Subject: Remote-controlled smoke and fire robot for tunnels and car parks

We equip city fire brigades and tunnel operators. Their crews need a radio-controlled tracked robot that goes in ahead of them. It should blow smoke away with a large fan, cool the air with water mist and attack the fire with a water cannon. We expect to sell 30 a year, at a mid-market price. Brigade workshops with ordinary tools will look after them.

Fan and cannon must aim from level to at least 50° upward. We need 55,000 m³/h of air through the fan, 350 L/min of mist carried about 40 m, and 2,000 L/min from the cannon. The fan must also run at full speed without water, on a 40 °C day. One filling of energy must last an hour at full power.

Water comes through two hoses with Storz 65 couplings, normally at 10 bar, with surges to 16 bar. The robot drags 40 m of both hoses, full, up a 25 % ramp. It should drive at 4 km/h or more, turn on the spot and cross 150 mm kerbs.

For transport, with the fan level, it may be 2.7 m long, 1.55 m wide and 2.5 m high. It may weigh 2.7 t ready to run.

It works outdoors, in spray, smoke and dirt, and stands in unheated sheds, so water must drain out of it. The fan's intake must keep hands out to ISO 13857. We want an emergency stop on the machine and another on the operator's handset. On-board electrics should be 24 V, like our other vehicles.

Please send us a design we can build and service.

# The design

**What the ramp, the jet and the fan demand**

I size the drive at the 2.7 t limit, which is 26.5 kN.

- Ramp: 6.4 kN of slope, 1.3 kN of rolling drag and about 2.5 kN for 300 kg of full hose make 10.2 kN.
- Turning on the spot, at a friction of 0.7 on 1.25 m of track: 0.7 × 26.5 × 1.25 / 4 = 5.8 kN·m.
- Cannon: a nozzle for 40 L/s covers the 33 L/s asked for. At 42 m/s it pushes back with 40 × 42 = 1.7 kN.
- Air: 64,000 m³/h is 17.8 m³/s. Through a 670 mm outlet it leaves at 50 m/s and pushes back with 1.1 kN.

**Choosing the layout**

| Question | Chosen | Alternative | Why it loses |
|---|---|---|---|
| Energy | 110 kW diesel driving oil pumps | Battery | 99 kW for an hour at 0.15 kWh/kg is 660 kg of cells before any motor; engine and fuel weigh about 515 kg and refill in minutes |
| Aiming sideways | Tracks turn the machine | Slewing ring | Cannon water, mist water and 250 bar oil would all have to cross it |
| Fan drive | Oil motor in the duct | Shaft from the engine | Needs an angle drive on the tilt axis and ties fan speed to engine speed |
| Cannon | On the duct, sharing its tilt | Its own tilt | A second set of cylinders, valves and sensors |

The engine lies under the hood and the duct pivots behind it. At the crank, the fan takes 65 kW, the tracks 23, the mist booster 8 and the alternator 3: together 99 kW.

**Tracks that steer and aim**

The sprocket has 15 teeth at 72 mm pitch, so one turn moves the robot 1.08 m. At 78 rpm that is 5 km/h. Its pitch radius is 172 mm.

Each travel motor gives 1,100 N·m at that speed, so the pair pulls 2 × 1,100 / 0.172 = 12.8 kN against 10.2 kN. Turning takes 5.8 / 1.08 × 172 = 920 N·m a side, plus about 110 for rolling. The low range gives 1,900 N·m.

Six bottom rollers a side carry the weight. On a kerb edge one roller may take half the machine, 13 kN, which two double-row 3205 bearings share. A caged spring lets the idler give way 20 mm when a stone enters the track. A grease cylinder sets the tension.

**Holding the duct against its own jet**

Two cylinders of 50 mm bore and 28 mm rod tilt the duct from 0 to 60°. The hard case is full tilt with the cannon running, when they must pull.

- Demand: 1.7 kN × 1.09 m from the cannon, 1.1 kN × 0.47 m from the air, and at most 1.5 kN·m from a 300 kg duct hanging 0.5 m behind the pivot. That is 3.9 kN·m.
- Supply: at 80 bar the two rod sides pull 21.6 kN on a 235 mm lever, which is 5.1 kN·m.

Load-holding valves lock the duct if a hose bursts. The duct turns by bronze bushes on two fixed 40 mm pins. A 6 mm pad spreads their load over the 3 mm barrel.

**Fan and mist head**

Ten blades run with 4 mm tip clearance in an 814 mm bore. They need about 47 kW at 2,600 rpm, or 173 N·m. The 50 cc motor is rated at 185. The spindle runs in two 6209 bearings, rated at over 25 kN. About 1 kN of thrust counts as 2 kN on one of them: (25 / 2)³ million turns, or 12,500 h.

Each blade hangs by a T-shaped root in a slot, so a damaged one can be changed singly. I estimate 24 MPa in it at full speed, still to be tested.

Three hundred nozzles of 1.3 L/min line the outlet: 390 L/min at 16 bar. The booster adds 6 bar to the supply, and a relief valve opens at 17 bar.

**Materials and making at 30 a year**

| Pieces | Material | Process | What it asks of the shape |
|---|---|---|---|
| Hull, track frames, tanks | Mostly S235 | Laser, folding, sawn tube, welding | Flat plates and straight folds |
| Sprockets | Wear steel 450 HB | Cut and bored | Flat profile |
| Rollers, axles | C45 | Turned; axles ground | Round, from bar |
| Duct, mist head, manifold | 304 | Cut, rolled, spun, welded | Cylinders, shallow flares, square tube |
| Fan hub, bearing sleeve | 6061-T6 | Turned; hub slots milled | Straight slots |
| Blades, 300 a year | PA6-GF30 | Injection moulded | Flanks meet where the mould parts |
| Hood, nose, covers, grille | Flame-retardant polycarbonate | Thermoformed, routed | Open shells with draft |
| Lamp and panel housings | PA12 | Printed | Free shape, no tool |

Engine, pumps, motors, cylinders, valves, coolers, swivel, cannon nozzle and radio are bought.

**Getting rid of heat**

The oil carries up to 25 kW of losses. The air cooler sheds 0.4 kW/K and a second cooler in the mist line 0.5 kW/K. With mist running, oil at 57 °C sheds them: 0.4 × 17 to 40 °C air and 0.5 × 37 to 20 °C water. Without it, at 80 °C oil and 40 °C air, only 0.4 × 40 = 16 kW leaves, so the controller slows the fan. The air cooler must grow to 25 / 40 = 0.63 kW/K, which leaves a margin for dirt when the fan runs alone and loses 65 − 47 = 18 kW; its room and its fan's current have to be worked out.

The engine's cooling air leaves through a stainless duct and the belly. The same duct shuts in the exhaust manifold and the turbocharger.

**Hoses and leads across the tilt axis**

Cannon water crosses in a swivel on the tilt axis. The mist hose, the fan motor's three hoses and the thin leads cross in free loops. Two 12 V batteries in series give 24 V, behind a 250 A fuse and an isolator.

Both stop buttons act on a two-channel safety relay. It centres the valves, shuts the water and stops the engine.

**Building and servicing it**

Hull and track units are built first, then water parts, power pack, tanks and electrics, then hood and muffler. The duct is finished on a bench, pinned on and piped. Side covers go on last.

The power pack unscrews from below and lifts out. Fuel filter and injection pump lie on the cold side under the hatch. The oil tank has a clean-out cover. Hexagon keys and spanners do for most work, but wheel bearings need a press and the power pack a crane for about 600 kg; the buyer must say whether the workshops have them.

**Check against the brief**

| Target | Verdict |
|---|---|
| 2.7 × 1.55 × 2.5 m, fan level | Met: 2.44 × 1.37 × 2.24 m |
| 2.7 t | Met by estimate: 2.2 t with fuel and oil; to be weighed |
| 4 km/h | Met: 5 km/h |
| Ramp with hoses, turning on the spot | Met for torque; grip to be tested |
| 150 mm kerb | 190 mm under the hull; crossing to be tested |
| Aim to 50° | Met: 60° |
| 55,000 m³/h | Estimated 64,000 with an open outlet; to be tested with its guard |
| Mist 350 L/min, 40 m | Nozzles pass 390 L/min at 16 bar, less after losses in strainer, cooler and hose; flow and reach to be tested |
| Cannon 2,000 L/min | Nozzle rated 2,400; to be tested |
| One hour at full power | Met by estimate: 37 L at 27 L/h lasts about 80 min |
| Full fan speed without water at 40 °C | Missed: the fan slows once the oil reaches 80 °C |
| Two Storz 65 inlets | Met |
| Supply surges to 16 bar | Manifold's plain walls see 1.6 × 92² / (2 × 8²) = 106 MPa, of 304's 210; stress at its ports to be worked out, then pressure-tested |
| Fan intake to ISO 13857 | Met at nominal size: 20 mm slots need 120 mm to any turning part and have over 200. Wider ones need 850, so their tolerance may only be minus, and their give under a hand has to be worked out |
| Two emergency stops, 24 V | Met |
| Draining | Three automatic drains; manifold cock and mist-head plug by hand, with both water valves held open, as water stands above them; to be tested |
| Spray, smoke and dirt | Control box IP66, its plugs IP67, fan and wheel bearings sealed; spray and engine power in smoke to be tested |
| Mid-market price | Not costed; bought units and work to be priced before release |

These weak spots remain open:

- All cannon water passes a 62 mm bore, at 13 m/s for 40 L/s. Each velocity head costs 0.9 bar, so several bar are lost before the nozzle. The loss at 33 L/s has to be worked out, and the bore widened if the cannon then falls short.
- Someone leaning into an open outlet could reach the blades, over 0.9 m inside. Five level bars on a rim therefore leave openings of at most 111 mm; up to 120 mm, ISO 13857 asks 850 mm. The bars stand on edge and cover 3 % of the outlet, and the guard unscrews for work on the nozzles. But a push of 80 N spreads two bars to 120 mm, and the middle one swings at about 45 Hz, while the fan turns at 43. An upright flat from rim to rim must therefore tie all five; with it they cover 4 %. What the guard costs in air, throw and motor torque, of which 185 − 173 = 12 N·m are spare, has to be tested.
- A slim hand can pass 25 mm slots, and the engine's blower turns behind the hood's grille. Its slots are therefore 20 mm wide, as at the fan's intake, and seven upright webs part each of the five rows, as a hand would bend long polycarbonate strips apart. Engine and larger oil cooler will share this air, so the cooling of both then has to be tested.
- Polycarbonate skins limit how close the robot may stand to a fire. How close it has to go must be asked of the buyer; the heat there decides whether they need shields.
- When raised, the cannon reaches 2.5 m high and swings out to 1.87 m behind the machine's middle. It could crush someone there, so contact edges on its elbow and on the fan's intake must stop the tilt and back it off, or the locked duct would hold him or her fast; how deep the edges must yield, and a circuit that still lets the tilt back off, have to be worked out, and the overrun has to be tested.
- The muffler is estimated to use 9 of the 10 kPa that the engine allows. This must be measured, and pipe and core widened if it is over.

Open points, not yet in the model that follows; all three hold up its release:

- larger air cooler
- upright tie for the outlet guard's bars
- contact edges

design.py (build123d, millimetres) builds the pieces and their assembly, and ends with product, the parts list, where each made piece names the folder of its shop programs. Its other words: bodies: what moves as one, the first standing still; joins: how the copies of a body hold; joints: a tree, each at 0 in the pose drawn; stops: copies that meet at the end of a range; loops: pins that close a linkage; couples: gears, screws, belts and cables; rolls: how it runs on the floor; springs: their two ends; cables: drawn only; order: each copy with the way it comes from, and how far; show: about six seconds of the product at work; along: threaded on before the wire is fixed; yearly: how many are made in a year; spec: the ratings, loads, sizes and flows of such a product; drives: what moves each axis; tools: tool points with their payload; tolerances: datums, sizes and fits that matter, by piece. Part 1 of 6:

FILE: design.py
"""Tracked smoke-exhaust and firefighting robot: diesel-hydraulic carrier, tilting mist fan, water cannon."""
import math
from functools import cache
from itertools import accumulate

from build123d import *


SIDES, HANDS = (-1, 1), ("right", "left")
X, Y, Z = Vector(1, 0, 0), Vector(0, 1, 0), Vector(0, 0, 1)
CLEAR = {3: 3.4, 5: 5.5, 6: 6.6, 8: 9, 10: 11, 12: 13.5, 16: 17.5}  # ISO 273, medium
PITCH = {3: 0.5, 5: 0.8, 6: 1, 8: 1.25, 10: 1.5, 12: 1.75, 16: 2, 20: 2.5}  # ISO 261, coarse
SEAT_GRIP, SEAT_BAND = 0.02, (-0.019, 0.011)  # ISO 286 N7 on 52, for outer rings that turn

# ---- Tracks; places are (x, z)
TRACK_Y, TRACK_W, TRACK_LINKS = 540, 250, 57
CARCASS_T, TREAD_H, TREAD_L, GUIDE_H, GUIDE_W = 24, 16, 40, 21, 22
DRIVE_HOLE_L, DRIVE_HOLE_W = 36, 34
SPROCKET, SPROCKET_R, SPROCKET_T, SPROCKET_TEETH = (-700, 330), 160, 25, 15
TOOTH_H, TOOTH_ROOT, TOOTH_TIP = 20, 30, 15
HUB_PILOT, HUB_PCD, HUB_SCREWS = 160, 195, 9  # travel motor, turning flange
CASE_PILOT, CASE_PCD, CASE_SCREWS = 150, 185, 8  # travel motor, fixed flange
IDLER, IDLER_R, IDLER_HUB_D, IDLER_HUB_L = (773, 345), 145, 72, 174  # here a new track, 57 x 72 = 4104 on its cords, is taut
TAKE_UP, RECOIL = (-50, 30), 20  # the idler is set by grease, and gives way against a caged spring
ROLLER_D, ROLLER_L, ROLLER_WAIST_D, ROLLER_WAIST_L = 100, 192, 52, 92
ROLLER_PITCH, ROLLER_COUNT = 250, 6
ROLLER_Z = CARCASS_T + TREAD_H + ROLLER_D / 2
TOP_ROLLER = (-425, SPROCKET[1] + SPROCKET_R - ROLLER_D / 2)
ROLLERS = [((k - (ROLLER_COUNT - 1) / 2) * ROLLER_PITCH, ROLLER_Z) for k in range(ROLLER_COUNT)] + [TOP_ROLLER]
AXLE_D, WHEEL_BEARING_D, WHEEL_BEARING_W = 25, 52, 20.6  # bearing 3205
SPACER_D, WHEEL_SEAL_W, SEAL_ROOM = 32, 7, 8  # a grease-packed DIN 3760 seal shuts each end of a wheel
AXLE_SEAT, AXLE_FLOAT, AXLE_WASHER_T, DISTANCE_BORE = AXLE_D - 0.02, 1, 3, 26  # the standing inner rings slide on, and the axle's bolts clamp them
ROLLER_SPAN, IDLER_SPAN = (length - 2 * (SEAL_ROOM + WHEEL_BEARING_W) for length in (ROLLER_L, IDLER_HUB_L))  # between the bearings
SEAT_FLOAT = 0.5  # the second bearing of a wheel is pressed in by both rings until it meets the distance tube, this far short of its shoulder
FRAME_T, FRAME_GAP, FRAME_LOW, FRAME_TOP = 8, 200, 62, 462
FRAME_OUT = FRAME_GAP / 2 + FRAME_T
SPACER_L = (FRAME_GAP - ROLLER_L) / 2 + SEAL_ROOM
ROLLER_SLEEVE_L, IDLER_SLEEVE_L = SPACER_L + FRAME_T + AXLE_FLOAT, FRAME_T + 2 * AXLE_FLOAT
FRAME_OUTLINE = [(-650, FRAME_LOW, 20), (650, FRAME_LOW, 20), (690, 180, 80), (840, 290, 50), (840, FRAME_TOP, 60), (-825, FRAME_TOP, 125), (-825, 215, 115), (-690, 185, 30)]
OUTER_TAIL = [(-513, FRAME_TOP, 10), (-513, 143, 140), (-665, 143, 8)]  # leaves the sprocket free
FRAME_ARCH = [(-105, 50), (105, 50), (65, 112, 30), (-65, 112, 30)]  # room for the track to rise between two rollers
FRAME_WINDOWS, FRAME_WINDOW = [(-135, 280), (45, 280), (265, 280)], (130, 200, 30)
PAD_X, PAD_Z, PAD_W, PAD_H, PAD_T, PAD_PITCH = (-340, 430, 650), 325, 90, 250, 25, 70  # columns of bolts, the last two in the front pad
MOTOR_PAD_R, MOTOR_PAD_BOLT_X, MOTOR_PAD_BOLTS = PAD_H / 2, -560, 190  # the lower of these two bolts pulls close to the belly
PAD_BOLTS = [(MOTOR_PAD_BOLT_X, SPROCKET[1] + k * MOTOR_PAD_BOLTS / 2) for k in SIDES] + [(x, PAD_Z + k * PAD_PITCH) for x in PAD_X for k in (-1, 0, 1)]
PAD_DOWELS, DOWEL_D, DOWEL_L, DOWEL_GRIP = [(x, PAD_Z + PAD_PITCH / 2) for x in PAD_X[:2]], 12, 32, 0.02  # ISO 2338
WEB_X, WEB_T, WEB_H, WEB_Z = (PAD_X[0], 120), 12, 270, 295  # one web stands behind the rear pad and the other carries the tensioner, so that the plates aren't twisted
YOKE_H, YOKE_REACH, YOKE_BRIDGE_T, TIE_ROD_D, TIE_THREAD, TIE_THREAD_L, TIE_END_L = 70, 157, 20, 24, 20, 34, 30
SPRING_D, SPRING_WIRE, SPRING_COILS, SPRING_FITTED, SPRING_FREE = 120, 22, 6, 235, 268  # 14 kN fitted, 22 at full recoil
SPRING_SEAT, SPRING_SEAT_T = SPRING_D + 5, 15
SPRING_FRONT = IDLER[0] - YOKE_REACH - YOKE_BRIDGE_T
SPRING_REAR = SPRING_FRONT - SPRING_FITTED
TENSIONER_X, TENSIONER_BOLTS, TENSIONER_L, TENSIONER_FLOOR, GREASE_RAM_D = WEB_X[1] + WEB_T / 2, 100, 158, 14, 60
SKIRT_T, SKIRT_STANDOFF = 3, 20
SKIRT_OUTLINE = [(-617, 457, 4), (-617, 262, 90), (-716, 168, 14), (-680, 106, 20), (722, 102, 30), (892, 312, 120), (880, 410, 60), (830, 457, 30)]
SKIRT_SCREWS = [(-490 + 417 * k, 422) for k in range(4)] + [(635 - 395 * k, 130) for k in range(4)]

# ---- Hull
HULL_Y, HULL_T, BELLY_T = 407, 8, 8
HULL_IN = HULL_Y - HULL_T
HULL_REAR, HULL_FRONT, HULL_LOW, HULL_TOP, TOWER_TOP = -910, 900, 200, 660, 895
FLOOR = HULL_LOW + BELLY_T
BELLY = [(HULL_FRONT, 560), (HULL_FRONT, 340, 8), (760, HULL_LOW, 8), (-830, HULL_LOW, 8), (HULL_REAR, 280, 8), (HULL_REAR, 575)]
HULL_OUTLINE = [(HULL_REAR, 268, 10), (-832, HULL_LOW - 10, 10), (764, HULL_LOW - 10, 10), (HULL_FRONT + 10, 336, 10), (HULL_FRONT + 10, HULL_TOP, 20),
                (-130, HULL_TOP, 20), (-155, TOWER_TOP, 10), (-630, TOWER_TOP, 20), (-720, 740, 60), (HULL_REAR, 740, 20)]
HOSE_WINDOW, HOSE_HOLE_D, HULL_GROMMET, GROMMET_D = (-490, 715), 56, (290, 600), 32
BELLY_DRAINS, SPANNER_HOLE = [(-540, 0), (460, 0), (720, 0)], 36
FENDER_T, FENDER_Z, FENDER_X = 8, 565, (-900, 830)  # 27 over the tread: the slack track's guides lift over the wheels, and it comes off with its sprocket
FENDER_GAPS = [(-40, 200), (510, FENDER_X[1] + 10)]  # in the upstand, behind the louvres and the lamp strip
BEARER_W, BEARER_H = 60, 25
BEAM_W, BEAM_H, BEAM_WALL, BEAM_TOP = 120, 80, 6, 880
POST_T, POST_W, POST_R, WELD_BOSS, WELD_BOSS_L = 20, 84, 32, 30, 20
STAND_T, STAND_Y, STAND_R = 20, 173, 52
BOW_T, BOW_W, BOW_H, BOW_BOLTS = 8, 50, 495, (448, 478)
BOW = [(-HULL_IN, -BOW_H), (-HULL_IN, 0, 12), (HULL_IN, 0, 12), (HULL_IN, -BOW_H)]
BOW_X, HOOD_SCREW_Y, BESIDE_FOOT_Y = (-685, -535, -135), (365, 320), 260  # along the hood's top

# ---- Bumpers
BUMPER_X, BUMPER_Y, BUMPER_LOW, BUMPER_TOP, BUMPER_T = 990, 671, 420, 567, 4  # its rounded top edge is a dressed weld
BUMPER = [(BUMPER_X, -BUMPER_Y), (1122, -BUMPER_Y, 85), (1156, 0, 8000), (1122, BUMPER_Y, 85), (BUMPER_X, BUMPER_Y)]
BUMPER_ARM, BUMPER_ARM_WALL, BUMPER_ARM_Y = 100, 5, 320
REAR_BUMPER_W, REAR_BUMPER_H, REAR_BUMPER_L, REAR_BUMPER_Z = 100, 140, 1342, 468
TOW_EYE, TOW_EYE_T, TOW_EYE_Y = [(0, 0), (0, -95), (88, -85, 40), (88, 0)], 16, 353  # to tow, lash and lift by
TOW_HOLE, TOW_HOLE_D = (48, -46), 36  # for a 4.75 t shackle
REAR_PANEL_T, REAR_PANEL_W, REAR_PANEL_SCREWS = 2, 1110, [(y, 558) for y in (-360, -200, 200, 360)]
REAR_PANEL = [(HULL_REAR + 25, 810), (HULL_REAR, 810, 2), (HULL_REAR, 542)]

SKIN_T = 4
HOOD_REAR, HOOD_SEAM, HOOD_TOP, HOOD_TOP_X, HOOD_RAKE = -80, 785, 1048, 900, 3
HOOD_ROWS = [  # z, rake, the plan's left half as (x, y)
    (590, 0, [(-130, 592), (200, 586), (600, 578), (850, 568), (903, 566), (926, 568), (926, 652), (954, 662), (1042, 652), (1072, 567), (1090, 330), (1103, 110)]),
    (680, 0, [(-130, 588), (200, 582), (600, 574), (850, 564), (904, 562), (928, 564), (929, 649), (956, 659), (1037, 648), (1063, 564), (1085, 330), (1099, 110)]),
    (750, 0, [(-130, 584), (200, 578), (600, 570), (850, 560), (905, 558), (930, 560), (932, 644), (958, 654), (1030, 642), (1052, 560), (1075, 330), (1092, 110)]),
    (800, 0, [(-130, 581), (200, 575), (600, 566), (850, 557), (905, 555), (932, 557), (935, 638), (960, 646), (1025, 634), (1046, 555), (1068, 330), (1086, 110)]),
    (850, 0, [(-130, 577), (200, 571), (600, 562), (850, 553), (905, 551), (934, 552), (939, 628), (962, 636), (1016, 623), (1036, 548), (1056, 330), (1076, 110)]),
    (872, 0, [(-130, 575), (200, 569), (600, 560), (840, 551), (890, 549), (920, 548), (945, 548), (968, 544), (1000, 525), (1022, 480), (1048, 320), (1070, 110)]),
    (910, 1, [(-130, 571), (200, 565), (600, 556), (820, 547), (865, 544), (900, 540), (925, 535), (952, 524), (985, 498), (1008, 455), (1036, 310), (1058, 105)]),
    (985, 2, [(-130, 564), (200, 558), (580, 550), (780, 538), (825, 533), (860, 526), (890, 516), (920, 500), (950, 470), (973, 425), (1002, 290), (1026, 100)]),
    (1030, 3, [(-130, 558), (200, 552), (560, 542), (750, 526), (795, 519), (830, 510), (860, 498), (890, 478), (920, 445), (945, 400), (978, 275), (1000, 95)]),
    (1042, 3, [(-130, 520), (200, 515), (550, 505), (720, 490), (765, 483), (800, 472), (830, 458), (858, 438), (885, 405), (908, 362), (938, 250), (958, 85)]),
    (HOOD_TOP, HOOD_RAKE, [(-130, 470), (200, 468), (530, 462), (690, 450), (730, 443), (765, 432), (790, 416), (812, 394), (832, 362), (850, 320), (875, 220), (890, 75)]),
]
SEAM_GAP, SEAM_VEE_Y, SEAM_VEE_DROP = 3, 530, 157  # in front the hood comes down to a point
NOSE_LOW, NOSE_TOP, NOSE_REAR = BUMPER_TOP + SEAM_GAP, HOOD_SEAM - SEAM_GAP, (898, 927)
CHIN_TOP = NOSE_LOW + 16
NOSE_ROWS = [
    (530, 0, [(840, 682), (900, 678), (975, 673), (1062, 664), (1078, 570), (1092, 330), (1100, 110)]),
    (680, 0, [(840, 678), (900, 674), (970, 667), (1046, 656), (1066, 565), (1086, 330), (1100, 110)]),
    (820, 0, [(840, 652), (900, 648), (960, 643), (1020, 630), (1041, 553), (1064, 330), (1083, 110)]),
]
NOSE_SCREW_Z, NOSE_SCREW_X, NOSE_SCREW_Y, NOSE_TAB_T, NOSE_TAB_REACH = 648, 958, 540, 8, (34, -10)
GRILLE_SLOTS, GRILLE_SLOT_H, GRILLE_SLOT_R = [(32.5 - 29 * k, length) for k, length in enumerate((650, 650, 620, 560, 500))], 20, 3200  # rows up the slope; curved so that they lie level
GRILLE_SLOTS_A_ROW, GRILLE_WEB = 8, 8  # a hand can't bend such short strips apart
GRILLE_WINDOW = [(0, 846, 1500), *((side * y, z, r) for side in SIDES for y, z, r in [(285, 868, 80), (358, 945, 90), (345, 1008, 12)][::-side])]  # from the front
GRILLE_AT, GRILLE_LEAN, GRILLE_EDGES, GRILLE_T, GRILLE_RIM_W, BOND_GAP = (994, 0, 945), 29.5, (-136, 66), 3, 15, 0.2
HATCH_T, HATCH = 3, [(-770, -445, 10), (-75, -425, 120), (0, 0, 1500), (-75, 425, 120), (-770, 445, 10)]  # along the hood's top
HATCH_VENTS, HATCH_VENT, HATCHWAY_W = [(65 * i - 633, 130 * (j - 2.5)) for i in range(5) for j in range(6)], (76, 16), 770
HOOD_RECESS = [(HOOD_REAR - 15, -360), (110, -290, 90), (110, 290, 90), (HOOD_REAR - 15, 360)]
LAMP_BACK, LAMP_WALL, BEZEL_T = 896, 3, 2.5  # the recess ends where the router reaches
LAMP_WINDOW = [(384, 885, 10.5), (412, 948, 90), (458, 983, 100), (508, 1000, 10.5), (541, 945, 150), (557, 888, 10.5)]  # from the front
BEZEL = [(730, 1000, 3), (905, 1000, 3), (905, 886, 3), (842, 886, 20)]  # from the side
GILLS = [[(748 + 22 * k, top), (822, top), (822, top - 17), (765 + 22 * k, top - 17)] for k in range(3) for top in [993 - 22 * k]]
HEADLAMP, HEADLAMP_D, HEADLAMP_L = (LAMP_BACK + LAMP_WALL, 492, 936), 70, 26
COVER_OUT, COVER_IN, COVER_LOW = 675, 563, 542
COVER_ROWS = [  # distance from the middle, the outline as (x, z)
    (540, [(-992, 490), (-985, 700), (-945, 900), (-885, 1080), (-850, 1150), (-740, 1150), (-350, 1135), (-60, 1104), (230, 1034), (560, 922), (850, 814), (920, 792), (920, 730), (900, 620), (880, 490)]),
    (575, [(-990, 490), (-983, 700), (-943, 900), (-883, 1078), (-848, 1147), (-740, 1147), (-350, 1131), (-60, 1099), (230, 1029), (560, 918), (850, 811), (918, 789), (918, 730), (898, 620), (878, 490)]),
    (610, [(-988, 490), (-981, 700), (-940, 898), (-878, 1068), (-838, 1128), (-735, 1126), (-350, 1110), (-65, 1078), (225, 1010), (555, 904), (848, 804), (915, 785), (916, 728), (896, 620), (876, 490)]),
    (648, [(-985, 490), (-976, 695), (-935, 870), (-885, 980), (-840, 1025), (-730, 1025), (-350, 1015), (-75, 992), (210, 940), (545, 856), (840, 778), (910, 768), (911, 720), (893, 618), (873, 490)]),
    (671, [(-975, 490), (-965, 680), (-935, 790), (-895, 850), (-845, 880), (-730, 885), (-350, 885), (-85, 872), (195, 838), (530, 778), (825, 722), (893, 712), (895, 680), (884, 610), (866, 490)]),
    (COVER_OUT, [(-925, 490), (-918, 640), (-900, 720), (-875, 765), (-835, 785), (-730, 790), (-350, 790), (-90, 780), (185, 752), (520, 702), (800, 668), (855, 660), (860, 640), (852, 590), (838, 490)]),
]
COVER_CHIN = [(700, COVER_LOW - 10), (830, COVER_LOW + 8, 300), (930, CHIN_TOP), (930, COVER_LOW - 30), (700, COVER_LOW - 30)]
COVER_SCREWS, CUSHION_D, CUSHION_T = [(-860, 608), (-310, 608), (340, 608)], 26, 4
FENDER = [(HULL_Y, FENDER_Z), (COVER_OUT - SKIN_T - FENDER_T, FENDER_Z, 12), (COVER_OUT - SKIN_T - FENDER_T, 652)]
STAY_AT, STAY_W, STAY_T, STAY_KNEE, COVER_NUT_D, COVER_NUT_H = (-690, 1000), 60, 10, 50, 26, 12
LOUVRE_Z, LOUVRE_PITCH, LOUVRE_H = 560, 18, 13
LOUVRES = [(56, 178), (50, 172), (42, 165), (30, 158), (14, 147), (-12, 132), (-52, 110), (-108, 78), (-176, 24), (-252, -70), (-340, -210)]  # from x, to x
STRIP, STRIP_L, STRIP_H, STRIP_RAKE, STRIP_LAMPS = (690, 612), 280, 32, 3, 9
STRIP_RECESS = [(-142, -22, 5), (168, -22, 5), (140, 22, 5), (-168, 22, 5)]
PANEL_AT, PANEL_LEAN, PANEL_W, PANEL_H, PANEL_T = (-474, -631, 1044), 21, 268, 166, 2
PANEL_SWITCHES = [(-98, 50), (-62, 50), (-26, 50), (-98, 0), (-62, 0), (-98, -50), (-62, -50), (25, -38)]
PANEL_DISPLAY, PANEL_STOP, DISPLAY_W, DISPLAY_H = (68, 36), (85, -42), 84, 50
PANEL_SCREWS = [(i * (PANEL_W / 2 - 9), j * (PANEL_H / 2 - 12)) for i in SIDES for j in SIDES]

# ---- Muffler and console, on the hood's top
MUFFLER_D, MUFFLER_T, MUFFLER_L, MUFFLER_LEAD, MUFFLER_Y, MUFFLER_H, MUFFLER_DIP = 170, 1.5, 470, 40, 420, 166, 3
MUFFLER_CAP_T, MUFFLER_BAND_W, MUFFLER_BAND_T, MUFFLER_FOOT_T, MUFFLER_FOOT_X = 2, 30, 2, 3, 24
BAND_ARC, BAND_LUG_D, BAND_LUG_WALL, BAND_LUG_L = 352, 12, 2.5, 14
STANDOFF_D, STANDOFF_WALL, FOOT_LIFT = 16, 3, 8  # the feet stand on the bows by steel spacers, and don't touch the hood
# The gas runs straight through a perforated core: 0.17 kg/s at 500 C meet about 9 kPa, of the 10 that the engine allows.
EXHAUST_D, EXHAUST_WALL, EXHAUST_OFFSET, EXHAUST_BEND = 60, 2, 32, 120
TAILPIPE_D, TAILPIPE_WALL, TAILPIPE_L = 63.5, 1.5, 130
EXHAUST_AT, EXHAUST_END, EXHAUST_LAP, TURBO_X, TURBO_Z = (30, 285), 945, 80, 110, 770  # the upper clamp lies just under the stack's lid
PIPE_MOUTHS, GAS_CORE_L, GAS_HOLE_D, GAS_HOLE_ROWS, GAS_HOLES_A_ROW, GAS_HOLE_PITCH = (35, 415), 372, 10, 18, 12, 16
GAS_CORE_LEAN = math.degrees(math.atan2(2 * EXHAUST_OFFSET, PIPE_MOUTHS[1] - PIPE_MOUTHS[0]))
PACKING_T, PACKING_L = 22, 310  # mineral fibre lines the shell between the baffles
LAGGING_T, BARE_ENDS = 9, (EXHAUST_LAP + 4, 81)  # the pipe is wrapped from its clamp to the muffler
RAIL_W, RAIL_T, RAIL_Z = 30, 3, (-30, 455)
CONSOLE_AT, CONSOLE_TURN, CONSOLE_W, CONSOLE_D = (-258, -235), 29, 280, 170
AERIAL, AERIAL_L = (-372, -447), 175
AERIAL_SOCKET_D, AERIAL_SOCKET_L = 26, 15
STRAP_W, STRAP_T = 40, 2
STRAP = [  # a point of its middle line, the way that its width lies
    ((584, -480, 1084), (1, 0.25, 0)), ((594, -552, 1054), (1, 0.1, 0)), ((606, -570, 975), (1, 0, 0)),
    ((625, -612, 905), (1, 0.2, 0.1)), ((672, -652, 850), (0.5, 0.6, 0.7)), ((745, -655, 826), (0, 0.8, 0.7)), ((800, -622, 846), (-0.7, 0.5, 0.5)),
    ((826, -572, 905), (-1, 0, 0.1)), ((836, -550, 985), (-1, -0.1, 0)), ((836, -510, 1054), (-1, -0.1, 0)), ((830, -390, 1068), (-1, 0, 0)),
]

# ---- Duct. Stations run along the fan's axis from the outlet; "up" is square to it
PIVOT, TILT, TILT_RANGE = (-545, 1080), 29, (0, 60)  # pivot and range
PIVOT_S, PIVOT_UP = -975, -465
PIN_D, PIN_HEAD_D, PIN_HEAD_T, PIN_PCD, BUSH_D, BUSH_COLLAR, LUG_T, LUG_R = 40, 88, 8, 66, 48, 3, 20, 45
LUG_Y = STAND_Y - STAND_T / 2 - BUSH_COLLAR - 1 - LUG_T / 2
GREASE_WAY = STAND_Y + STAND_T / 2 - LUG_Y  # from under the pin's head to the middle of the bush
CRADLE_S, CRADLE_T, CRADLE_UP = (-1034, -862), 8, -442
CRADLE_HORN = [(CRADLE_UP, 160), (-430, 160), (-430, 200, 30), (-345, 264)]  # as (up, out), clear of the stands
CRADLE_PAD_T, CRADLE_PAD_ARC, CRADLE_PAD_S = 6, 80, (-1038, -846)  # spreads the pivot's 15 kN over the barrel
BARREL_R, BARREL_T, BARREL_S = 410, 3, (-1040, -770)
BORE_R = BARREL_R - BARREL_T
SHELL_R, SHELL_T, SHELL_S = 380, 2, -500
BELL_R, BELL_L = 488, 313
BELL = [(BORE_R, 0), (415, 0, 5), (448, 115, 600), (BELL_R, 275, 120), (BELL_R, BELL_L)]  # inside, as (radius, height, corner)
GUARD_T, GUARD_RING_T, GUARD_RING_W, GUARD_SCREWS, GUARD_SLOT, GUARD_WEB = 5, 6, 30, 8, 20, 5  # slots to ISO 13857
GUARD_RIB_R, GUARD_RIB_H, GUARD_RIB_T = (10, BELL_R - GUARD_RING_W - 2), 25, 4
GUARD_PCD = 2 * BELL_R - GUARD_RING_W - 6
BELL_SCREWS, BELL_SCREW_H, GUARD_LUG, GUARD_LUG_T, GUARD_RING_PLAY = 6, 297, (20, 16), 8, 0.5
WAIST_S, WAIST_T, WAIST_R, WAIST_PCD, WAIST_SCREWS = -662, 15, 384, 700, 16
WAIST_DOWELS, WAIST_DOWEL_D, WAIST_DOWEL_L, WAIST_DOWEL_HOLE = [(0, side * WAIST_PCD / 2) for side in SIDES], 8, 20, 8.4  # ISO 2338
OUTLET_R, RING_T = 335, 6
OUTLET_GUARD_R, OUTLET_GUARD_SCREWS, OUTLET_BOSS_D, OUTLET_BOSS_L = (341, 371), 8, 16, 10
OUTLET_BAR_T, OUTLET_BAR_H, OUTLET_BAR_PITCH = 4, 25, 115  # openings under 120, for which ISO 13857 asks 850 to the blades
CONE = [(OUTLET_R, 0), (376, 0, 10), (BORE_R, 62, 110), (BORE_R, WAIST_S - BARREL_T - BARREL_S[1])]
NECK = [(345, 0), (358, 0, 6), (SHELL_R - SHELL_T, 48, 120), (SHELL_R - SHELL_T, SHELL_S - WAIST_S - WAIST_T - SHELL_T)]
JACKET_S, JACKET_R, JACKET_T, NOZZLE_WALL_T = -220, 368, 5, 6
NOZZLE_ROWS, NOZZLES_A_ROW, NOZZLE_FIRST, NOZZLE_PITCH = 5, 60, -34, 39  # their M10 x 1 threads are tapered, and set in sealant
FEED_D, FEED_WALL, FEED_BEND, FEED_R, FEED_S, FEED_ANGLE = 42, 3, 70, 500, (-112, -670), -55
UNION_THREAD, UNION_PITCH, UNION_L, HOSE_END_L = 52, 2, 45, 80  # ISO 8434-1 42L, with its 24 degree cone
TRAY_R, TRAY_T, TRAY_ARC, TRAY_S, TRAY_CORNER, TRAY_BAND_S, TRAY_BAND_W = 386, 3, 82, (-495, 165), 40, (-480, -60), 30
TRAY_HOLE_D, TRAY_HOLES = 22, [(side * (17 + 7 * row), -215 + 64 * k + 32 * (row % 2)) for side in SIDES for row in range(3) for k in range(6)]  # angle, station
TRAY_SCREW_ANGLES = (-8, 8)
TRAY_SCREWS = [(angle, s + TRAY_BAND_W / 2) for s in TRAY_BAND_S for angle in TRAY_SCREW_ANGLES]
EYE_S, EYE_UP, EYE_W, EYE_PIN_D, TRUNNION, TRUNNION_L = -622, 110, 30, 20, 50, 40
RAM_FOOT, RAM_D, RAM_BORE, RAM_ROD_D, RAM_L, PISTON_Z, PISTON_L = (-205, 1095), 60, 50, 28, 470, 60, 40
RAM_Y = HULL_Y + POST_T + EYE_W / 2
OIL_ELBOWS, OIL_ELBOW_D = [(89, -855), (97, -905)], 24  # angle from the top, station
FAN_HOSE_D, FAN_HOSE_PITCH, FAN_HOSES_Y, FAN_HOSES_Z, FAN_HOSES_FOOT, FAN_HOSES_LEAN = 26, 30, -365, 1122, (-273, 425, -1068), 12
HOSE_TIE_W, HOSE_TIE_T, HOSE_TIES_UP = 9, 1.5, (20, 110)
DRAIN_HOLE, FEED_STAY_S, DRAIN_PLUG_R = (94, -820), -460, 356

# ---- Fan
VANES, VANE_T, VANE_S = 6, 3, (-932, -778)
CORE_R, CORE_T, CORE_S = 137, 6, (-945, -690)
CORE_PLATE_S, CORE_PLATE_T, CORE_PCD, CORE_SCREWS, CORE_FLANGE_D, CORE_FLANGE_T = (-940, -790), 10, 176, 6, 200, 12
SLEEVE_D, SLEEVE_S, SEAT_DEPTH, CAP_T, CAP_PCD, CAP_SCREWS = 120, (-952, -760), 23, 8, 103, 4
SPINDLE_D, FAN_BEARING_D, FAN_BEARING_W = 45, 85, 19  # bearing 6209
SEAL_D, SEAL_W, SEAL_LIP, SEAL_SLEEVE_L = 72, 8, 2, 14  # DIN 3760
SPINDLE_END_D, SPINDLE_BODY_D, SPINDLE_S, HUB_S, COUPLING_S = 40, 55, (-1028, -702), -962, (-750, -636)
KEY_W, KEY_H, KEY_L, KEY_DEPTH, KEY_S = 12, 8, (56, 40), 5, (-994, -725)  # DIN 6885 A, at the hub and at the coupling
KEYWAY_TOP = SPINDLE_END_D / 2 - KEY_DEPTH + KEY_H + 0.3
HUB_D, HUB_W, HUB_RIM_D, HUB_T, ROTOR_S = 280, 72, 230, 12, -992
HUB_BOSS_D, HUB_L, HUB_FLANGE_D, HUB_FLANGE_PCD, HUB_FLANGE_SCREWS, HUB_BOLT_DEPTH, HUB_WASHER_T = 70, 72, 130, 104, 6, 36, 6
CLAMP_T, CLAMP_PCD = 3, 254  # rotor and spinner are balanced together in two planes, to ISO 21940 G 6.3, by washers under the clamps' screws
BLADES, TIP_GAP, ROOT_ANGLE, ROOT_T, ROOT_HEAD_W = 10, 4, 49, 4.5, 13
SLOT_W, SLOT_HEAD_W, SLOT_HEAD_R = 5, 14, (125, 130)  # each blade hangs by a T-shaped root in a slot that lies at its own pitch
BLADE_ROWS = [  # radius, chord, pitch angle, thickness, camber, rake; they take about 47 kW and move 64,000 m3/h; raked so that their own pull offsets the air's
    (HUB_D / 2 + 2, 92, ROOT_ANGLE, ROOT_T - 0.1, 0, 0), (190, 112, 46, 4.2, 5, 1), (250, 132, 41, 4.2, 8, -1), (330, 140, 35, 4, 8, -5), (410, 143, 30, 3.5, 7.5, -10),
]
BLADE_FLANK = [(-1, 0), (-0.98, 1.1), (0, 1.2), (0.98, 1.1), (1, 0)]  # control points, in half chords and half thicknesses
LANTERN_D, LANTERN_END_T, MOTOR_S, MOTOR_PILOT, MOTOR_PCD, MOTOR_FLANGE_T = 150, 30, -620, 100, 125, 16  # ISO 3019-2 100 B4
MOTOR_PORTS = [(60, -520), (120, -520)]  # angle from the top, station
PORT_R, PORT_THREAD, PORT_DEPTH, ADAPTOR_L = 70, 27, 16, 85  # ISO 6149 M27 x 2; long adaptors bring the hoses' unions outside the tail cone
SPINNER_S, TAIL_S, TAIL_SCREW_S, FAIRING_T = -1120, -400, -704, 2
SPINNER_PILOT, SPINNER_POST_D = 30, 55
SPINNER = [(SPINNER_PILOT / 2, 0), (75, 0, 90), (HUB_D / 2 - FAIRING_T, 50, 70), (HUB_D / 2 - FAIRING_T, 87)]
TAIL = [(16, 0), (62, 0, 30), (CORE_R + 0.2, 200, 300), (CORE_R + 0.2, 320)]

# ---- Cannon
CANNON_UP, CANNON_D, CANNON_WALL = 622, 89, 3  # DN80
CANNON_S, CANNON_JOINTS, COLLAR_D, COLLAR_L = (-1535, -1102, -1098, -620), (-1537, -1100), 118, 120
MUZZLE_D, MUZZLE_L, MUZZLE_CONE = 112, 140, 90
PIPE_THREAD, PIPE_PITCH, PIPE_THREAD_L, PIPE_BORE = 75.18, 2.309, 25, 62  # G 2 1/2
GASKET_D, GASKET_T, GASKET_ROOM = 74, 3, 2.4
SADDLE_T, SADDLE_Y, SADDLE_L, SADDLE_S = 6, 28, 76, (-1240, -790)
SADDLE_PAD_T, SADDLE_PAD_ARC = 5, 30
NOZZLE_S, NOZZLE_BODY_L, PATTERN_STROKE, ACTUATOR_UP = CANNON_S[3] + MUZZLE_L, 290, 30, -105

# ---- Engine, oil, water and electrics
# At the crank the fan takes 65 kW, the tracks 23, the booster 8 and the alternator 3: together 99 of the engine's 110.
# The fan's pump and motor form a closed circuit. The tank gives 145 L/min: 115 by the valve bank, air cooler and return filter, and 30 by the charge pump,
# which come back from the pump's case through the water cooler. The coolers shed 25 kW with the oil at 50 C, in 40 C air and 20 C water; without mist, 16 kW at 80 C.
CRANK, ENGINE_FEET_X, ENGINE_FOOT_Y, ENGINE_FOOT_T = (-170, 0, 435), (-10, 670), 280, 14
MOUNT_W, MOUNT_H, MOUNT_BASE_T, MOUNT_BOLTS, MOUNT_SOCKET = 74, 50, 16, 140, 26  # on the mounts' stops the air duct has moved 9 of its 13 to the bows
FUEL_PUMP, FUEL_FILTER, FUEL_PORTS = (440, -225, 550), (400, -290, 700), [(500, 520), (470, 540)]  # the cold side is the service side, under the front hatchway
CYLINDERS, CYLINDER_PITCH = 6, 130
BELL_HOUSING_D, BELL_PILOT, BELL_PCD, BELL_BOLTS, PUMP_PLATE_T = 404, 362, 381, 12, 12  # SAE J617 no. 4
FLYWHEEL_D, FLYWHEEL_PCD, FLYWHEEL_BOLTS, FLYWHEEL_DEPTH, FLYWHEEL_DISC_T = 314, 295.3, 8, 54, 10  # SAE J620 no. 10
PUMP_PILOT, PUMP_BOLTS, PUMP_FLANGE_T, PUMP_SHAFT_D = 127, 114.5, 20, 31.2
# Air comes in by the grille, the gap behind the bumper, the louvres and the open rear. The engine's blower drives it past the cylinders into a steel duct,
# and down a chute out of the belly: 1.4 m3/s at 11 m/s, for 130 Pa. Water that gets in leaves the same way. The vents in the stack's lid cool a stopped engine.
# The duct shuts in exhaust manifold, turbocharger and elbow, away from oil, fuel and skins.
AIR_T, AIR_X, AIR_Y, AIR_Z, AIR_RIM, STACK_X, STACK_TOP = 1.5, (-90, 735), (100, 378), (645, 940), 5, 120, 1078
AIR_WINDOW, AIR_FLANGE, STACK_LIP = ((-30, 715), (655, 925)), 28, 24
CHUTE_T, CHUTE_X, CHUTE_Y, CHUTE_TOP, CHUTE_GAP, CHUTE_WINDOWS, CHUTE_BAR = 2, (35, 625), 150, 500, 8, 5, 10
CHUTE = [(CHUTE_X[0], HULL_IN), (CHUTE_X[0], CHUTE_Y, 3), (CHUTE_X[1], CHUTE_Y, 3), (CHUTE_X[1], HULL_IN)]
SPOUT_X, SPOUT_Y = (CHUTE_X[0] + CHUTE_GAP + AIR_RIM, CHUTE_X[1] - CHUTE_GAP - AIR_RIM), CHUTE_Y + CHUTE_GAP
SPOUT_TOP, SPOUT_STEP, SPOUT_LOW = 625, 608, CHUTE_TOP - 20
AIR_REAR = [(SPOUT_X[0], SPOUT_LOW), (SPOUT_X[0], SPOUT_TOP, 3), (AIR_X[0], AIR_Z[0], 3), (AIR_X[0], STACK_TOP, 3), (AIR_X[0] + STACK_LIP, STACK_TOP)]
AIR_FRONT = [(AIR_X[1], AIR_Z[1]), (AIR_X[1], AIR_Z[0], 3), (SPOUT_X[1], SPOUT_TOP, 3), (SPOUT_X[1], SPOUT_LOW)]
AIR_ROOF = [(STACK_X - STACK_LIP, STACK_TOP), (STACK_X, STACK_TOP, 3), (STACK_X, AIR_Z[1], 3), (AIR_X[1] - AIR_T, AIR_Z[1])]
AIR_INNER = [(SPOUT_Y, SPOUT_LOW), (SPOUT_Y, SPOUT_STEP, 1.5), (AIR_Y[0], SPOUT_STEP, 1.5), (AIR_Y[0], STACK_TOP)]  # as (y, z): it steps out over the crankcase
AIR_SCREWS = [(160 + 180 * k, z) for z, count in ((624, 3), (956, 4)) for k in range(count)]
HAND_HOLE_AT, HAND_HOLE, HAND_HOLE_RIM = (455, sum(AIR_Y) / 2), (480, 190), 26
HAND_HOLE_SCREWS = [(x, y) for x in (270, 480, 690) for side in SIDES for y in [HAND_HOLE_AT[1] + side * (HAND_HOLE[1] + HAND_HOLE_RIM) / 2]]
STACK_SCREWS = [(AIR_X[0] + 14, 130), (AIR_X[0] + 14, 350), (STACK_X - 14, 130), (STACK_X - 14, 230)]
STACK_VENTS, STACK_VENT, PIPE_WAY, PIPE_WAY_D = [(-43, 119 + 15 * k) for k in range(17)], (42, 10), (35, 287), 104
COOLER, RETURN_FILTER, RETURN_FILTER_L, RETURN_FILTER_BOLTS = (875, 0, 605), (570, -325, 642), 120, 70
TANK_T, TANK_FLOOR_T, TANK_EAR, SENDER_H, FITTING_PITCH = 3, 5, 55, 30, 1.5  # small fittings are M16 x 1.5
FILLER_D, FILLER_PITCH, FILLER_THREAD_L, FILLER_L = 60, 2, 14, 34  # M60 x 2
OIL_TANK_AT, OIL_TANK, OIL_FILLER, OIL_SENDER = (-280, 0, 660), (330, 660, 408), (75, 70), (-130, -190)
FAN_DRAIN, TRAVEL_DRAINS, PUMP_DRAIN, DRAIN_BOSS, DRAIN_HEAD = (40, -230), [(-130, -300), (-35, 300)], (-95, 270), 45, 26  # each case drain has its own port, M27 x 2
OIL_PORTS, OIL_COCK, OIL_SIGHT, OIL_BAFFLE_H = [(-32, -240), (80, 240)], (-115, -110), (-70, 360), 380  # 73 L; suction and return lie on either side of the baffle
BAFFLE_PORTS, BAFFLE_PORT_D = [(70 * (i - 1.5), 90 + 70 * j) for i in range(4) for j in range(3)], 50  # the oil crosses at 0.1 m/s, well under its surface
TANK_FLANGE_D, TANK_FLANGE_T, TANK_FLANGE_PCD, TANK_FLANGE_SCREWS, TANK_PORT_D, FITTING_T, SUCTION_Z = 150, 12, 130, 4, 104, 10, 575
CLEANOUT_AT, CLEANOUT, CLEANOUT_RIM, CLEANOUT_RING_T, CLEANOUT_T, CLEANOUT_GASKET = (62, 45), (186, 360), 24, 8, 4, (2, 1.6)  # the gasket free and squeezed
FUEL_TANK_AT, FUEL_TANK, FUEL_FILLER, FUEL_OUTLET, FUEL_NECK_L = (130, 538, FENDER_Z), (210, 940, 210), (-35, 265), (-50, -90), 285
FUEL_RETURN, FUEL_SENDER, FUEL_DRAIN = (-70, -380), (-50, -25), (-25, WELD_BOSS / 2)  # the return ends in the front cell; the drain lies in the middle one, which the others empty into
FUEL_CELL, FUEL_BAFFLE_H, FLAP_D, FLAP_Z = 200, 185, 24, 20  # two baffles with flap valves keep 6 L round the pickup on a slope
LEDGE_W, LEDGE_T = 50, 20
MANIFOLD_AT, MANIFOLD, MANIFOLD_WALL, MANIFOLD_END_T, MANIFOLD_BOLTS, SHIM_T = (-700, 650), 100, 8, 10, (150, 80), 2  # the shims are picked to suit the hull
INLET_Y, MIST_VALVE_Y, MANIFOLD_TAPS_Y, NIPPLE_L, VALVE_L, TAIL_D, TAIL_L = 120, -265, (-40, 40), 60, 125, 75, 60
TAIL_FOOT_L, TAIL_COLLAR, TAIL_RIBS, TAIL_RIB_D, TAIL_RIB_W, TAIL_RIB_PITCH = 16, (88, 5), 4, 77, 3, 13
SMALL_TAIL_D, SMALL_TAIL_L, BUFFER_H = 32, 40, 40
SWIVEL_Y, SWIVEL_LEAN, SWIVEL_LEG, SWIVEL_ARM = (335, 505), 40, (75, 110), 80  # the cannon's water crosses the tilt axis in a swivel: its inlet, its outlet
SWIVEL_SEAT, SWIVEL_STAND_T, SWIVEL_BOLTS = 50, 10, [(-95, -10), (-95, 35)]  # from the inlet's middle; as (up, forward)
BOOSTER, WATER_FILTER, WATER_COOLER, FOOT_T = (MANIFOLD_AT[0], 170, FLOOR), (-820, 513, FENDER_Z), (-510, 175, FLOOR), 12  # the strainer's lid lies open at the rear
BOOSTER_AXIS, DELIVERY = 109, (-70, 0, 189)
FILTER_H, FILTER_PORT_H, FILTER_PORT_R = 255, 115, 65
FILTER_SEAT, FILTER_TAPS = 72, [(33, 2, 90, 190), (16, FITTING_PITCH, 45, 60)]  # thread, pitch, angle and height: the relief valve before the basket, the pressure sender behind it
RELIEF_OUTLET, OVERBOARD_L, OVERBOARD_LOW = (-30, 0, 32), 65, FENDER_Z - 20
OVERBOARD = (WATER_FILTER[0], WATER_FILTER[1] + FILTER_SEAT + RELIEF_OUTLET[2])  # the relief valve blows off under the fender
WATER_COOLER_H, WATER_COOLER_TAILS, WATER_COOLER_R, WATER_COOLER_PORTS = 305, 76, 75, [(10, 245), (35, 120)]  # oil in and out, as (angle, height)
BOOSTER_BOLTS, WATER_FILTER_BOLTS, VALVE_BANK_BOLTS = (170, 110), (130, 130), (292, 130)
VALVE_BANK, VALVE_PITCH, VALVE_SECTIONS, VALVE_PORT_Y, VALVE_PORT_H = (42, -530, FENDER_Z), 44, 6, (28, -8), 150
BATTERY, BATTERY_X, BATTERY_Y, BATTERY_FRAME_T = (242, 175, 190), (395, 645), -525, 6
BATTERY_STRAP_W, BATTERY_STRAP_T, BATTERY_PAD_T = 40, 3, 4
BATTERY_SPAN = BATTERY_X[1] - BATTERY_X[0] + BATTERY[0] + 8
BATTERY_STRAP = [(-side * (BATTERY_SPAN / 2 + x), *rest) for side in SIDES for x, *rest in [(40, 0), (0, 0, 3), (0, BATTERY[2] + BATTERY_PAD_T - BATTERY_FRAME_T, 3)][::-side]]
BATTERY_SCREWS = [(side * (BATTERY_SPAN / 2 + 25), 0) for side in SIDES]
BOX_AT, BOX, BOX_T, BOX_BOLTS, LID_BOLTS = (-430, -HULL_Y, 740), (340, 300, 130), 2, (200, 230), (316, 276)
BOARD_AT, BOARD, BOARD_BOLTS, BOSS_H = (-62, 10), (190, 110, 1.6), [(x, y) for x in (-89, 0, 89) for y in (-49, 49)], 12
BOARD_HEADER, BOARD_PLUGS, PLUG_TOP = (48, -46), [(11 * k, 47) for k in range(-7, 8) if k], BOSS_H + BOARD[2] + 10
BOARD_INLET, BOARD_SAFETY, BOARD_POWER = (-14, -46), (-52, -16), (4, -30)
CONTROLLER_AT, CONTROLLER, CONTROLLER_BOLTS = (100, -10), (100, 140, 45), [(0, -80), (0, 80)]
RELAY_AT, RELAY, RELAY_BOLTS = (-25, -93), (100, 45, 70), [(0, -33), (0, 33)]
SOCKET_NAMES = ["mist valve", "cannon valve", "engine", "inclinometer", "tilt encoder", "senders", "right track", "left track",  # the inner row, from the rear
                "supply", "receiver", "panel", "valves", "front", "stop button", "nozzle", "fan speed"]
SOCKETS, SOCKET_PITCH, SOCKET_OUT, SOCKET_H = len(SOCKET_NAMES), 37, (40, 85), 20
LOOM_SOCKETS, LOOM_SOCKET_D, SUPPLY_SOCKET_D = [name for name in SOCKET_NAMES if name != "supply"], 16, 22  # the supply has a power connector
RECEIVER, ISOLATOR, JUNCTION, SONAR_Z = (-850, -HULL_Y, 660), (-490, 700), (865, 610), 385
BREAKERS, EARTH, BATTERY_POST = [(-490, 620), (-530, 620)], (810, 640), (95, 64, BATTERY[2] - 22)
SENSOR_BOLTS, RECEIVER_BOLTS = 70, 130
BEND_RATIO, HOSE_ARCH, HOSE_LANE = 3.2, (790, 820), (366, 340)

# ---- Frames
DUCT = Pos(PIVOT[0], 0, PIVOT[1]) * Rot(0, -TILT, 0) * Location(Plane((-PIVOT_S, 0, -PIVOT_UP), x_dir=Z, z_dir=X))  # x up, y right, z along the jet
TOP = Location((HOOD_TOP_X, 0, HOOD_TOP), (0, HOOD_RAKE, 0))
MUFFLER = TOP * Location((BOW_X[1] + MUFFLER_FOOT_X, MUFFLER_Y, MUFFLER_H), (0, 90 + MUFFLER_DIP, 0))  # x down, z forward
GAS_CORE = MUFFLER * Location((0, 0, sum(PIPE_MOUTHS) / 2), (0, -GAS_CORE_LEAN, 0))
CONSOLE = TOP * Pos(*CONSOLE_AT, HATCH_T) * Rot(0, 0, CONSOLE_TURN)
PANEL = Location(PANEL_AT, (90 - PANEL_LEAN, 0, 0))
GRILLE = Pos(GRILLE_AT) * Rot(0, -GRILLE_LEAN, 0) * Location(Plane.YZ)
CABINET = Location(BOX_AT, (90, 0, 0))
FAN_HOSES = Location(Plane(FAN_HOSES_FOOT, x_dir=Z, z_dir=X.rotate(Axis.Z, FAN_HOSES_LEAN)))  # in the duct's axes; z runs up between both hoses
OIL, FUEL = Pos(OIL_TANK_AT), Location(FUEL_TANK_AT, (0, 0, 90))


# ---------------------------------------------------------------- Sketching aids
def polar(r, angle, z=0):
    return Vector(r * math.cos(math.radians(angle)), r * math.sin(math.radians(angle)), z)


def bolt_circle(d, count, start=0):
    return [tuple(polar(d / 2, start + 360 * k / count))[:2] for k in range(count)]


def bolt_square(w, h, centre=(0, 0)):
    return [(centre[0] + i * w / 2, centre[1] + j * h / 2) for i in SIDES for j in SIDES]


def facing(point, way):
    """A place whose z lies along way, with its x upward, or forward if way is upright."""
    up = X if abs(way.Z) > 0.5 else Z
    return Location(Plane(point, x_dir=up - way * up.dot(way), z_dir=way))


def spot(place, *point):
    return (place * Pos(*point)).position


def corner_arc(before, corner, after, r):
    """Start, middle and end of the arc that rounds a corner."""
    a, b = (before - corner).normalized(), (after - corner).normalized()
    half = math.radians(a.get_angle(b)) / 2
    return corner + a * (r / math.tan(half)), corner + (a + b).normalized() * (r / math.sin(half) - r), corner + b * (r / math.tan(half))


def outline(corners):
    """The face inside corners given as (x, y) or (x, y, radius)."""
    points = [Vector(c[:2]) for c in corners]
    arcs = [corner_arc(points[k - 1], points[k], points[(k + 1) % len(points)], c[2]) if c[2:] else (points[k],) for k, c in enumerate(corners)]
    edges = [Edge.make_three_point_arc(*arc) for arc in arcs if len(arc) > 1]
    edges += [Edge.make_line(arcs[k - 1][-1], arc[0]) for k, arc in enumerate(arcs)]
    face = Face(Wire(edges))
    return face if face.normal_at().Z > 0 else -face


def band(corners, t):
    """The section of a bent sheet: t of metal to the right of the corners (x, y, inside radius)."""
    points = [Vector(c[:2]) for c in corners]
    rights = [(b - a).normalized().cross(Z) for a, b in zip(points, points[1:])]
    near, far = [], []
    for c, p, a, b in zip(corners, points, rights[:1] + rights, rights + rights[-1:]):
        q, leftward = p + (a + b) * (t / (1 + a.dot(b))), a.cross(b).Z > 0
        near.append((p.X, p.Y, *(r + t * (not leftward) for r in c[2:])))
        far.append((q.X, q.Y, *(r + t * leftward for r in c[2:])))
    return outline(near + far[::-1])


def turned(outside, inside=None, start=0, edge=1):
    """The half section of a turned piece, from steps (d, length) or (d, length, end d), with its outer corners chamfered."""
    def steps(rows):
        z = start
        for d, length, *end in rows:
            yield from (Vector(d / 2, z), Vector((end or [d])[0] / 2, z + length))
            z += length

    ring = [*steps(outside), *list(steps(inside or [(0, sum(row[1] for row in outside))]))[::-1]]
    ring = [p for k, p in enumerate(ring) if (p - ring[k - 1]).length > 1e-6]
    corners = []
    for k, p in enumerate(ring):
        a, b = ring[k - 1] - p, ring[(k + 1) % len(ring)] - p
        broken = p.X > 0 and b.normalized().cross(a.normalized()).Z > 0.9 and min(a.length, b.length) > 2 * edge
        corners += [p + a.normalized() * edge, p + b.normalized() * edge] if broken else [p]
    return Plane.XZ * outline([(p.X, p.Y) for p in corners])


def pipe_path(corners, r):
    """The centre line of a pipe bent at its corners."""
    points = [Vector(c) for c in corners]
    arcs = [(points[0],), *(corner_arc(*points[k:k + 3], r) for k in range(len(points) - 2)), (points[-1],)]
    edges = []
    for last, arc in zip(arcs, arcs[1:]):
        edges += [Edge.make_line(last[-1], arc[0])] + ([Edge.make_three_point_arc(*arc)] if len(arc) > 1 else [])
    return Wire(edges)


def holes(points, d):
    """Round holes in the open sketch."""
    with Locations(*points):
        Circle(d / 2, mode=Mode.SUBTRACT)


def rods(points, way, d, length, mode=Mode.ADD):
    """Cylinders from points along way, added to the open part or cut from it."""
    add([Solid.make_cylinder(d / 2, length, Plane(facing(p, way))) for p in points], mode=mode)


def bores(points, way, d, depth):
    rods(points, way, d, depth, Mode.SUBTRACT)


def tapped(point, way, d, depth):
    """A blind tapped hole, drilled four pitches deeper than its thread."""
    bores([point], way, d, depth)
    bores([point], way, round(d - PITCH[d] - 0.01, 1), depth + 4 * PITCH[d])


def radial_holes(places, d, r, depth):
    """Holes toward the z axis at (angle, z), from radius r."""
    add([Solid.make_cylinder(d / 2, depth, Plane(polar(r, angle, z), z_dir=polar(-1, angle))) for angle, z in places], mode=Mode.SUBTRACT)


def block(x, y, z, r=0, mode=Mode.ADD):
    """A box between two values on each axis, with its upright edges rounded."""
    plan = outline([(x[i], y[j], r)[:3 if r else 2] for i, j in ((0, 0), (1, 0), (1, 1), (0, 1))])
    extrude(Pos(0, 0, z[0]) * plan, z[1] - z[0], dir=Z, mode=mode)

def about(size, centre=0):
    return centre - size / 2, centre + size / 2


def blend(points, t):
    """The point at t of the cubic B-spline that runs from the first of these control points to the last."""
    ring = [points[0] * 2 - points[1], *points, points[-1] * 2 - points[-2]]
    k = min(int(t), len(points) - 2)
    f = t - k
    weights = ((1 - f) ** 3, 3 * f**3 - 6 * f * f + 4, 3 * (f + f * f - f**3) + 1, f**3)
    return sum((p * (w / 6) for p, w in zip(ring[k:], weights)), Vector())


def skin(net, wall, pull, mouth, capped=True, fine=3):
    """A body lofted through U-shaped rows that are stacked along pull and open toward mouth; with wall, the room inside it."""
    across = [k / fine for k in range(fine * (len(net[0]) - 1) + 1)]
    along = [k / fine for k in range(fine * (len(net) - 1) + 1)]
    ribs = [([blend(row, u) for row in net], [blend(row, u + 0.001) for row in net]) for u in across]
    girth = [0, *accumulate(sum((p - q).length for p, q in zip(a[0], b[0])) / len(net) for a, b in zip(ribs, ribs[1:]))]
    top = net[-1]
    cap = (top[len(top) // 2] - top[0]).cross(top[-1] - top[0]).normalized()
    hand = math.copysign(1, cap.dot(pull))
    sections = []
    for v in along:
        points = []
        for rib, beside in ribs:
            p = blend(rib, v)
            out = (blend(beside, v) - p).cross(blend(rib, v + 0.001) - p).normalized() * hand
            if v == along[-1] and capped:
                out = cap * hand
            elif v < 1.8 or v == along[-1]:  # rows near an open end stay flat, and the room runs out through it
                out = (out - pull * out.dot(pull)) / (1 - out.dot(pull) ** 2) + pull * 0.1 * ((v == 0) - (v == along[-1]))
            points.append(p - out * wall)
        for end, inner in ((0, 1), (-1, -2)):
            run = points[end] - points[inner]
            points[end] += run * (((net[0][0] - points[end]).dot(mouth) + wall) / run.dot(mouth))
        sections.append(Wire([Edge.make_spline(points, parameters=girth), Edge.make_line(points[-1], points[0])]))
    return Solid.make_loft(sections)


# ---------------------------------------------------------------- Stock shapes and standard parts
def make_tube(d, wall, length):
    with BuildPart() as tube:
        with BuildSketch():
            Circle(d / 2)
            Circle(d / 2 - wall, mode=Mode.SUBTRACT)
        extrude(amount=length)
    return tube.part


def make_box_tube(w, h, wall, length):
    with BuildPart() as tube:
        with BuildSketch(Plane.XZ):
            RectangleRounded(w, h, 1.5 * wall)
            RectangleRounded(w - 2 * wall, h - 2 * wall, wall / 2, mode=Mode.SUBTRACT)
        extrude(amount=length / 2, both=True)
    return tube.part


def make_bent_pipe(corners, r, d, wall=0):
    path = pipe_path(corners, r)
    with BuildPart() as pipe:
        with BuildSketch(Plane(corners[0], z_dir=Vector(corners[1]) - Vector(corners[0]))):
            Circle(d / 2)
            if wall:
                Circle(d / 2 - wall, mode=Mode.SUBTRACT)
        sweep(path=path)
    return pipe.part


def make_screw(name):
    """ISO4762 cap screw, ISO7380 button head, ISO4017 hexagon bolt or tapping screw, by its catalogue name."""
    kind, size = name.split()
    d, length = (float(n) for n in size.lstrip("M").split("x"))
    head, high = {"ISO4762": ({3: 5.5, 5: 8.5, 6: 10, 8: 13, 10: 16}.get(d, 1.5 * d), d), "ISO7380": (1.75 * d, 0.55 * d), "ISO4017": (1.5 * d, 0.625 * d), "TAPPING": (1.9 * d, 0.8 * d)}[kind]
    with BuildPart() as screw:
        with BuildSketch():
            RegularPolygon(head / 2, 6, major_radius=False) if kind == "ISO4017" else Circle(head / 2)
        extrude(amount=high)
        if kind == "ISO7380":
            chamfer(screw.edges().group_by(Axis.Z)[-1], 0.7 * high)
        if kind != "ISO4017":
            with BuildSketch(Plane.XY.offset(high)):
                RegularPolygon(0.38 * d, 6)
            extrude(amount=-high / 2, mode=Mode.SUBTRACT)
        rods([(0, 0)], -Z, d, length)
    return screw.part


def make_nut(d, across, high, collar=0):
    """A hexagon nut; collar: the height of a nylon insert."""
    with BuildPart() as nut:
        with BuildSketch():
            RegularPolygon(across / 2, 6, major_radius=False)
        extrude(amount=high)
        rods([(0, 0)], Z, across - 2, high + collar)
        bores([(0, 0)], Z, d, high + collar)
    return nut.part


def make_seal(shaft, d, width):
    return make_tube(d + 0.3, (d + 0.3 - shaft) / 2, width)


def make_dowel(d, length):
    with BuildPart() as dowel:
        revolve(turned([(d, length)], edge=d / 10), Axis.Z)
    return dowel.part


def make_bearing_ring(bore, d, width, outer):
    between = bore + 0.32 * (d - bore)
    with BuildPart() as ring:
        revolve(turned([(d if outer else between, width)], [(between + 0.1 if outer else bore, width)]), Axis.Z)
    return ring.part


# ---------------------------------------------------------------- Track units
def track_loop(out):
    """The closed wire round the track's loop, out beyond its running surface."""
    wheels = [(Vector(SPROCKET), SPROCKET_R), (Vector(ROLLERS[0]), ROLLER_D / 2), (Vector(ROLLERS[ROLLER_COUNT - 1]), ROLLER_D / 2), (Vector(IDLER), IDLER_R)]
    normals = []
    for (a, ra), (b, rb) in zip(wheels, wheels[1:] + wheels[:1]):
        way, lean = (b - a).normalized(), (ra - rb) / (b - a).length
        normals.append(way * lean + way.cross(Z) * math.sqrt(1 - lean**2))
    arcs = [[c + n * (r + out) for n in (normals[k - 1], (normals[k - 1] + normals[k]).normalized(), normals[k])] for k, (c, r) in enumerate(wheels)]
    return Wire([edge for arc, after in zip(arcs, arcs[1:] + arcs[:1]) for edge in (Edge.make_three_point_arc(*arc), Edge.make_line(arc[2], after[0]))])


def make_track():
    cords, half = track_loop(CARCASS_T / 2), CARCASS_T / 2

    def links(phase):
        shares = [(k + phase) / TRACK_LINKS for k in range(TRACK_LINKS)]
        return [Location(Plane(cords @ u, x_dir=cords % u, z_dir=Z)) for u in shares]  # y points into the loop

    tread = outline([(-TREAD_L / 2 - 4, 6 - half), (4 - TREAD_L / 2, -half - TREAD_H - 1), (TREAD_L / 2 - 4, -half - TREAD_H - 1), (TREAD_L / 2 + 4, 6 - half)])
    guide = outline([(-15, half - 6), (15, half - 6), (6, half + GUIDE_H), (-6, half + GUIDE_H)])
    with BuildPart() as track:
        with BuildSketch(Plane.XZ):
            add(Face(track_loop(CARCASS_T)))
            add(Face(track_loop(0)), mode=Mode.SUBTRACT)
        extrude(amount=TRACK_W / 2, both=True)
        for side in SIDES:
            with BuildSketch(Plane.XZ.offset(side * (DRIVE_HOLE_W / 2 + 2))):
                add([place * tread for place in links(0.5 + side / 4)])
                add(Face(track_loop(CARCASS_T + TREAD_H)), mode=Mode.INTERSECT)
            extrude(amount=side * ((TRACK_W - DRIVE_HOLE_W) / 2 - 2))
            with BuildSketch(Plane.XZ.offset(side * (DRIVE_HOLE_W / 2 + 2))):
                add([place * guide for place in links(0.5)])
            extrude(amount=side * GUIDE_W)
        with BuildSketch(Plane.XZ):
            with Locations(links(0)):
                Rectangle(DRIVE_HOLE_L, CARCASS_T + 10)
        extrude(amount=DRIVE_HOLE_W / 2, both=True, mode=Mode.SUBTRACT)
    return track.part


def make_track_plate(inner):
    """The rollers' axles stand in the inner plate, and by sleeves that slide in the outer one."""
    with BuildPart() as plate:
        with BuildSketch(Plane.XZ):
            add(outline(FRAME_OUTLINE if inner else FRAME_OUTLINE[:5] + OUTER_TAIL))
            with GridLocations(ROLLER_PITCH, 0, ROLLER_COUNT - 1, 1):
                add(outline(FRAME_ARCH), mode=Mode.SUBTRACT)
            holes(ROLLERS, (AXLE_D if inner else SPACER_D) + 0.3)
            with Locations(*FRAME_WINDOWS):
                RectangleRounded(*FRAME_WINDOW, mode=Mode.SUBTRACT)
            with Locations((IDLER[0] + sum(TAKE_UP) / 2, IDLER[1])):
                SlotOverall(TAKE_UP[1] - TAKE_UP[0] + SPACER_D + 0.4, SPACER_D + 1, mode=Mode.SUBTRACT)
            if inner:
                with Locations(SPROCKET):
                    holes([(0, 0)], CASE_PILOT)
                    holes(bolt_circle(CASE_PCD, CASE_SCREWS), CLEAR[12])
            holes(SKIRT_SCREWS, 8)  # they also align both plates for welding
        extrude(amount=FRAME_T / 2, both=True)
    return plate.part


def make_track_web(spring=False):
    with BuildPart() as web:
        with BuildSketch(Plane.YZ):
            Rectangle(FRAME_GAP, WEB_H)
            if spring:
                holes([(0, IDLER[1] - WEB_Z)], SPRING_SEAT + 10)
            else:
                holes([(y, IDLER[1] - WEB_Z) for y in about(TENSIONER_BOLTS)], CLEAR[12])
        extrude(amount=WEB_T / 2, both=True)
    return web.part


def make_track_pad():
    """Spreads the overhung track's moment along the hull's side, between belly and fender."""
    rear, front = PAD_X[1:]
    with BuildPart() as pad:
        with BuildSketch(Plane.XZ):
            with Locations(((rear + front) / 2, SPROCKET[1])):
                RectangleRounded(front - rear + PAD_W, PAD_H, 15)
            holes([bolt for bolt in PAD_BOLTS if bolt[0] >= rear], 16)
            holes(PAD_DOWELS[1:], DOWEL_D - DOWEL_GRIP)
        extrude(amount=PAD_T / 2, both=True)
    return pad.part
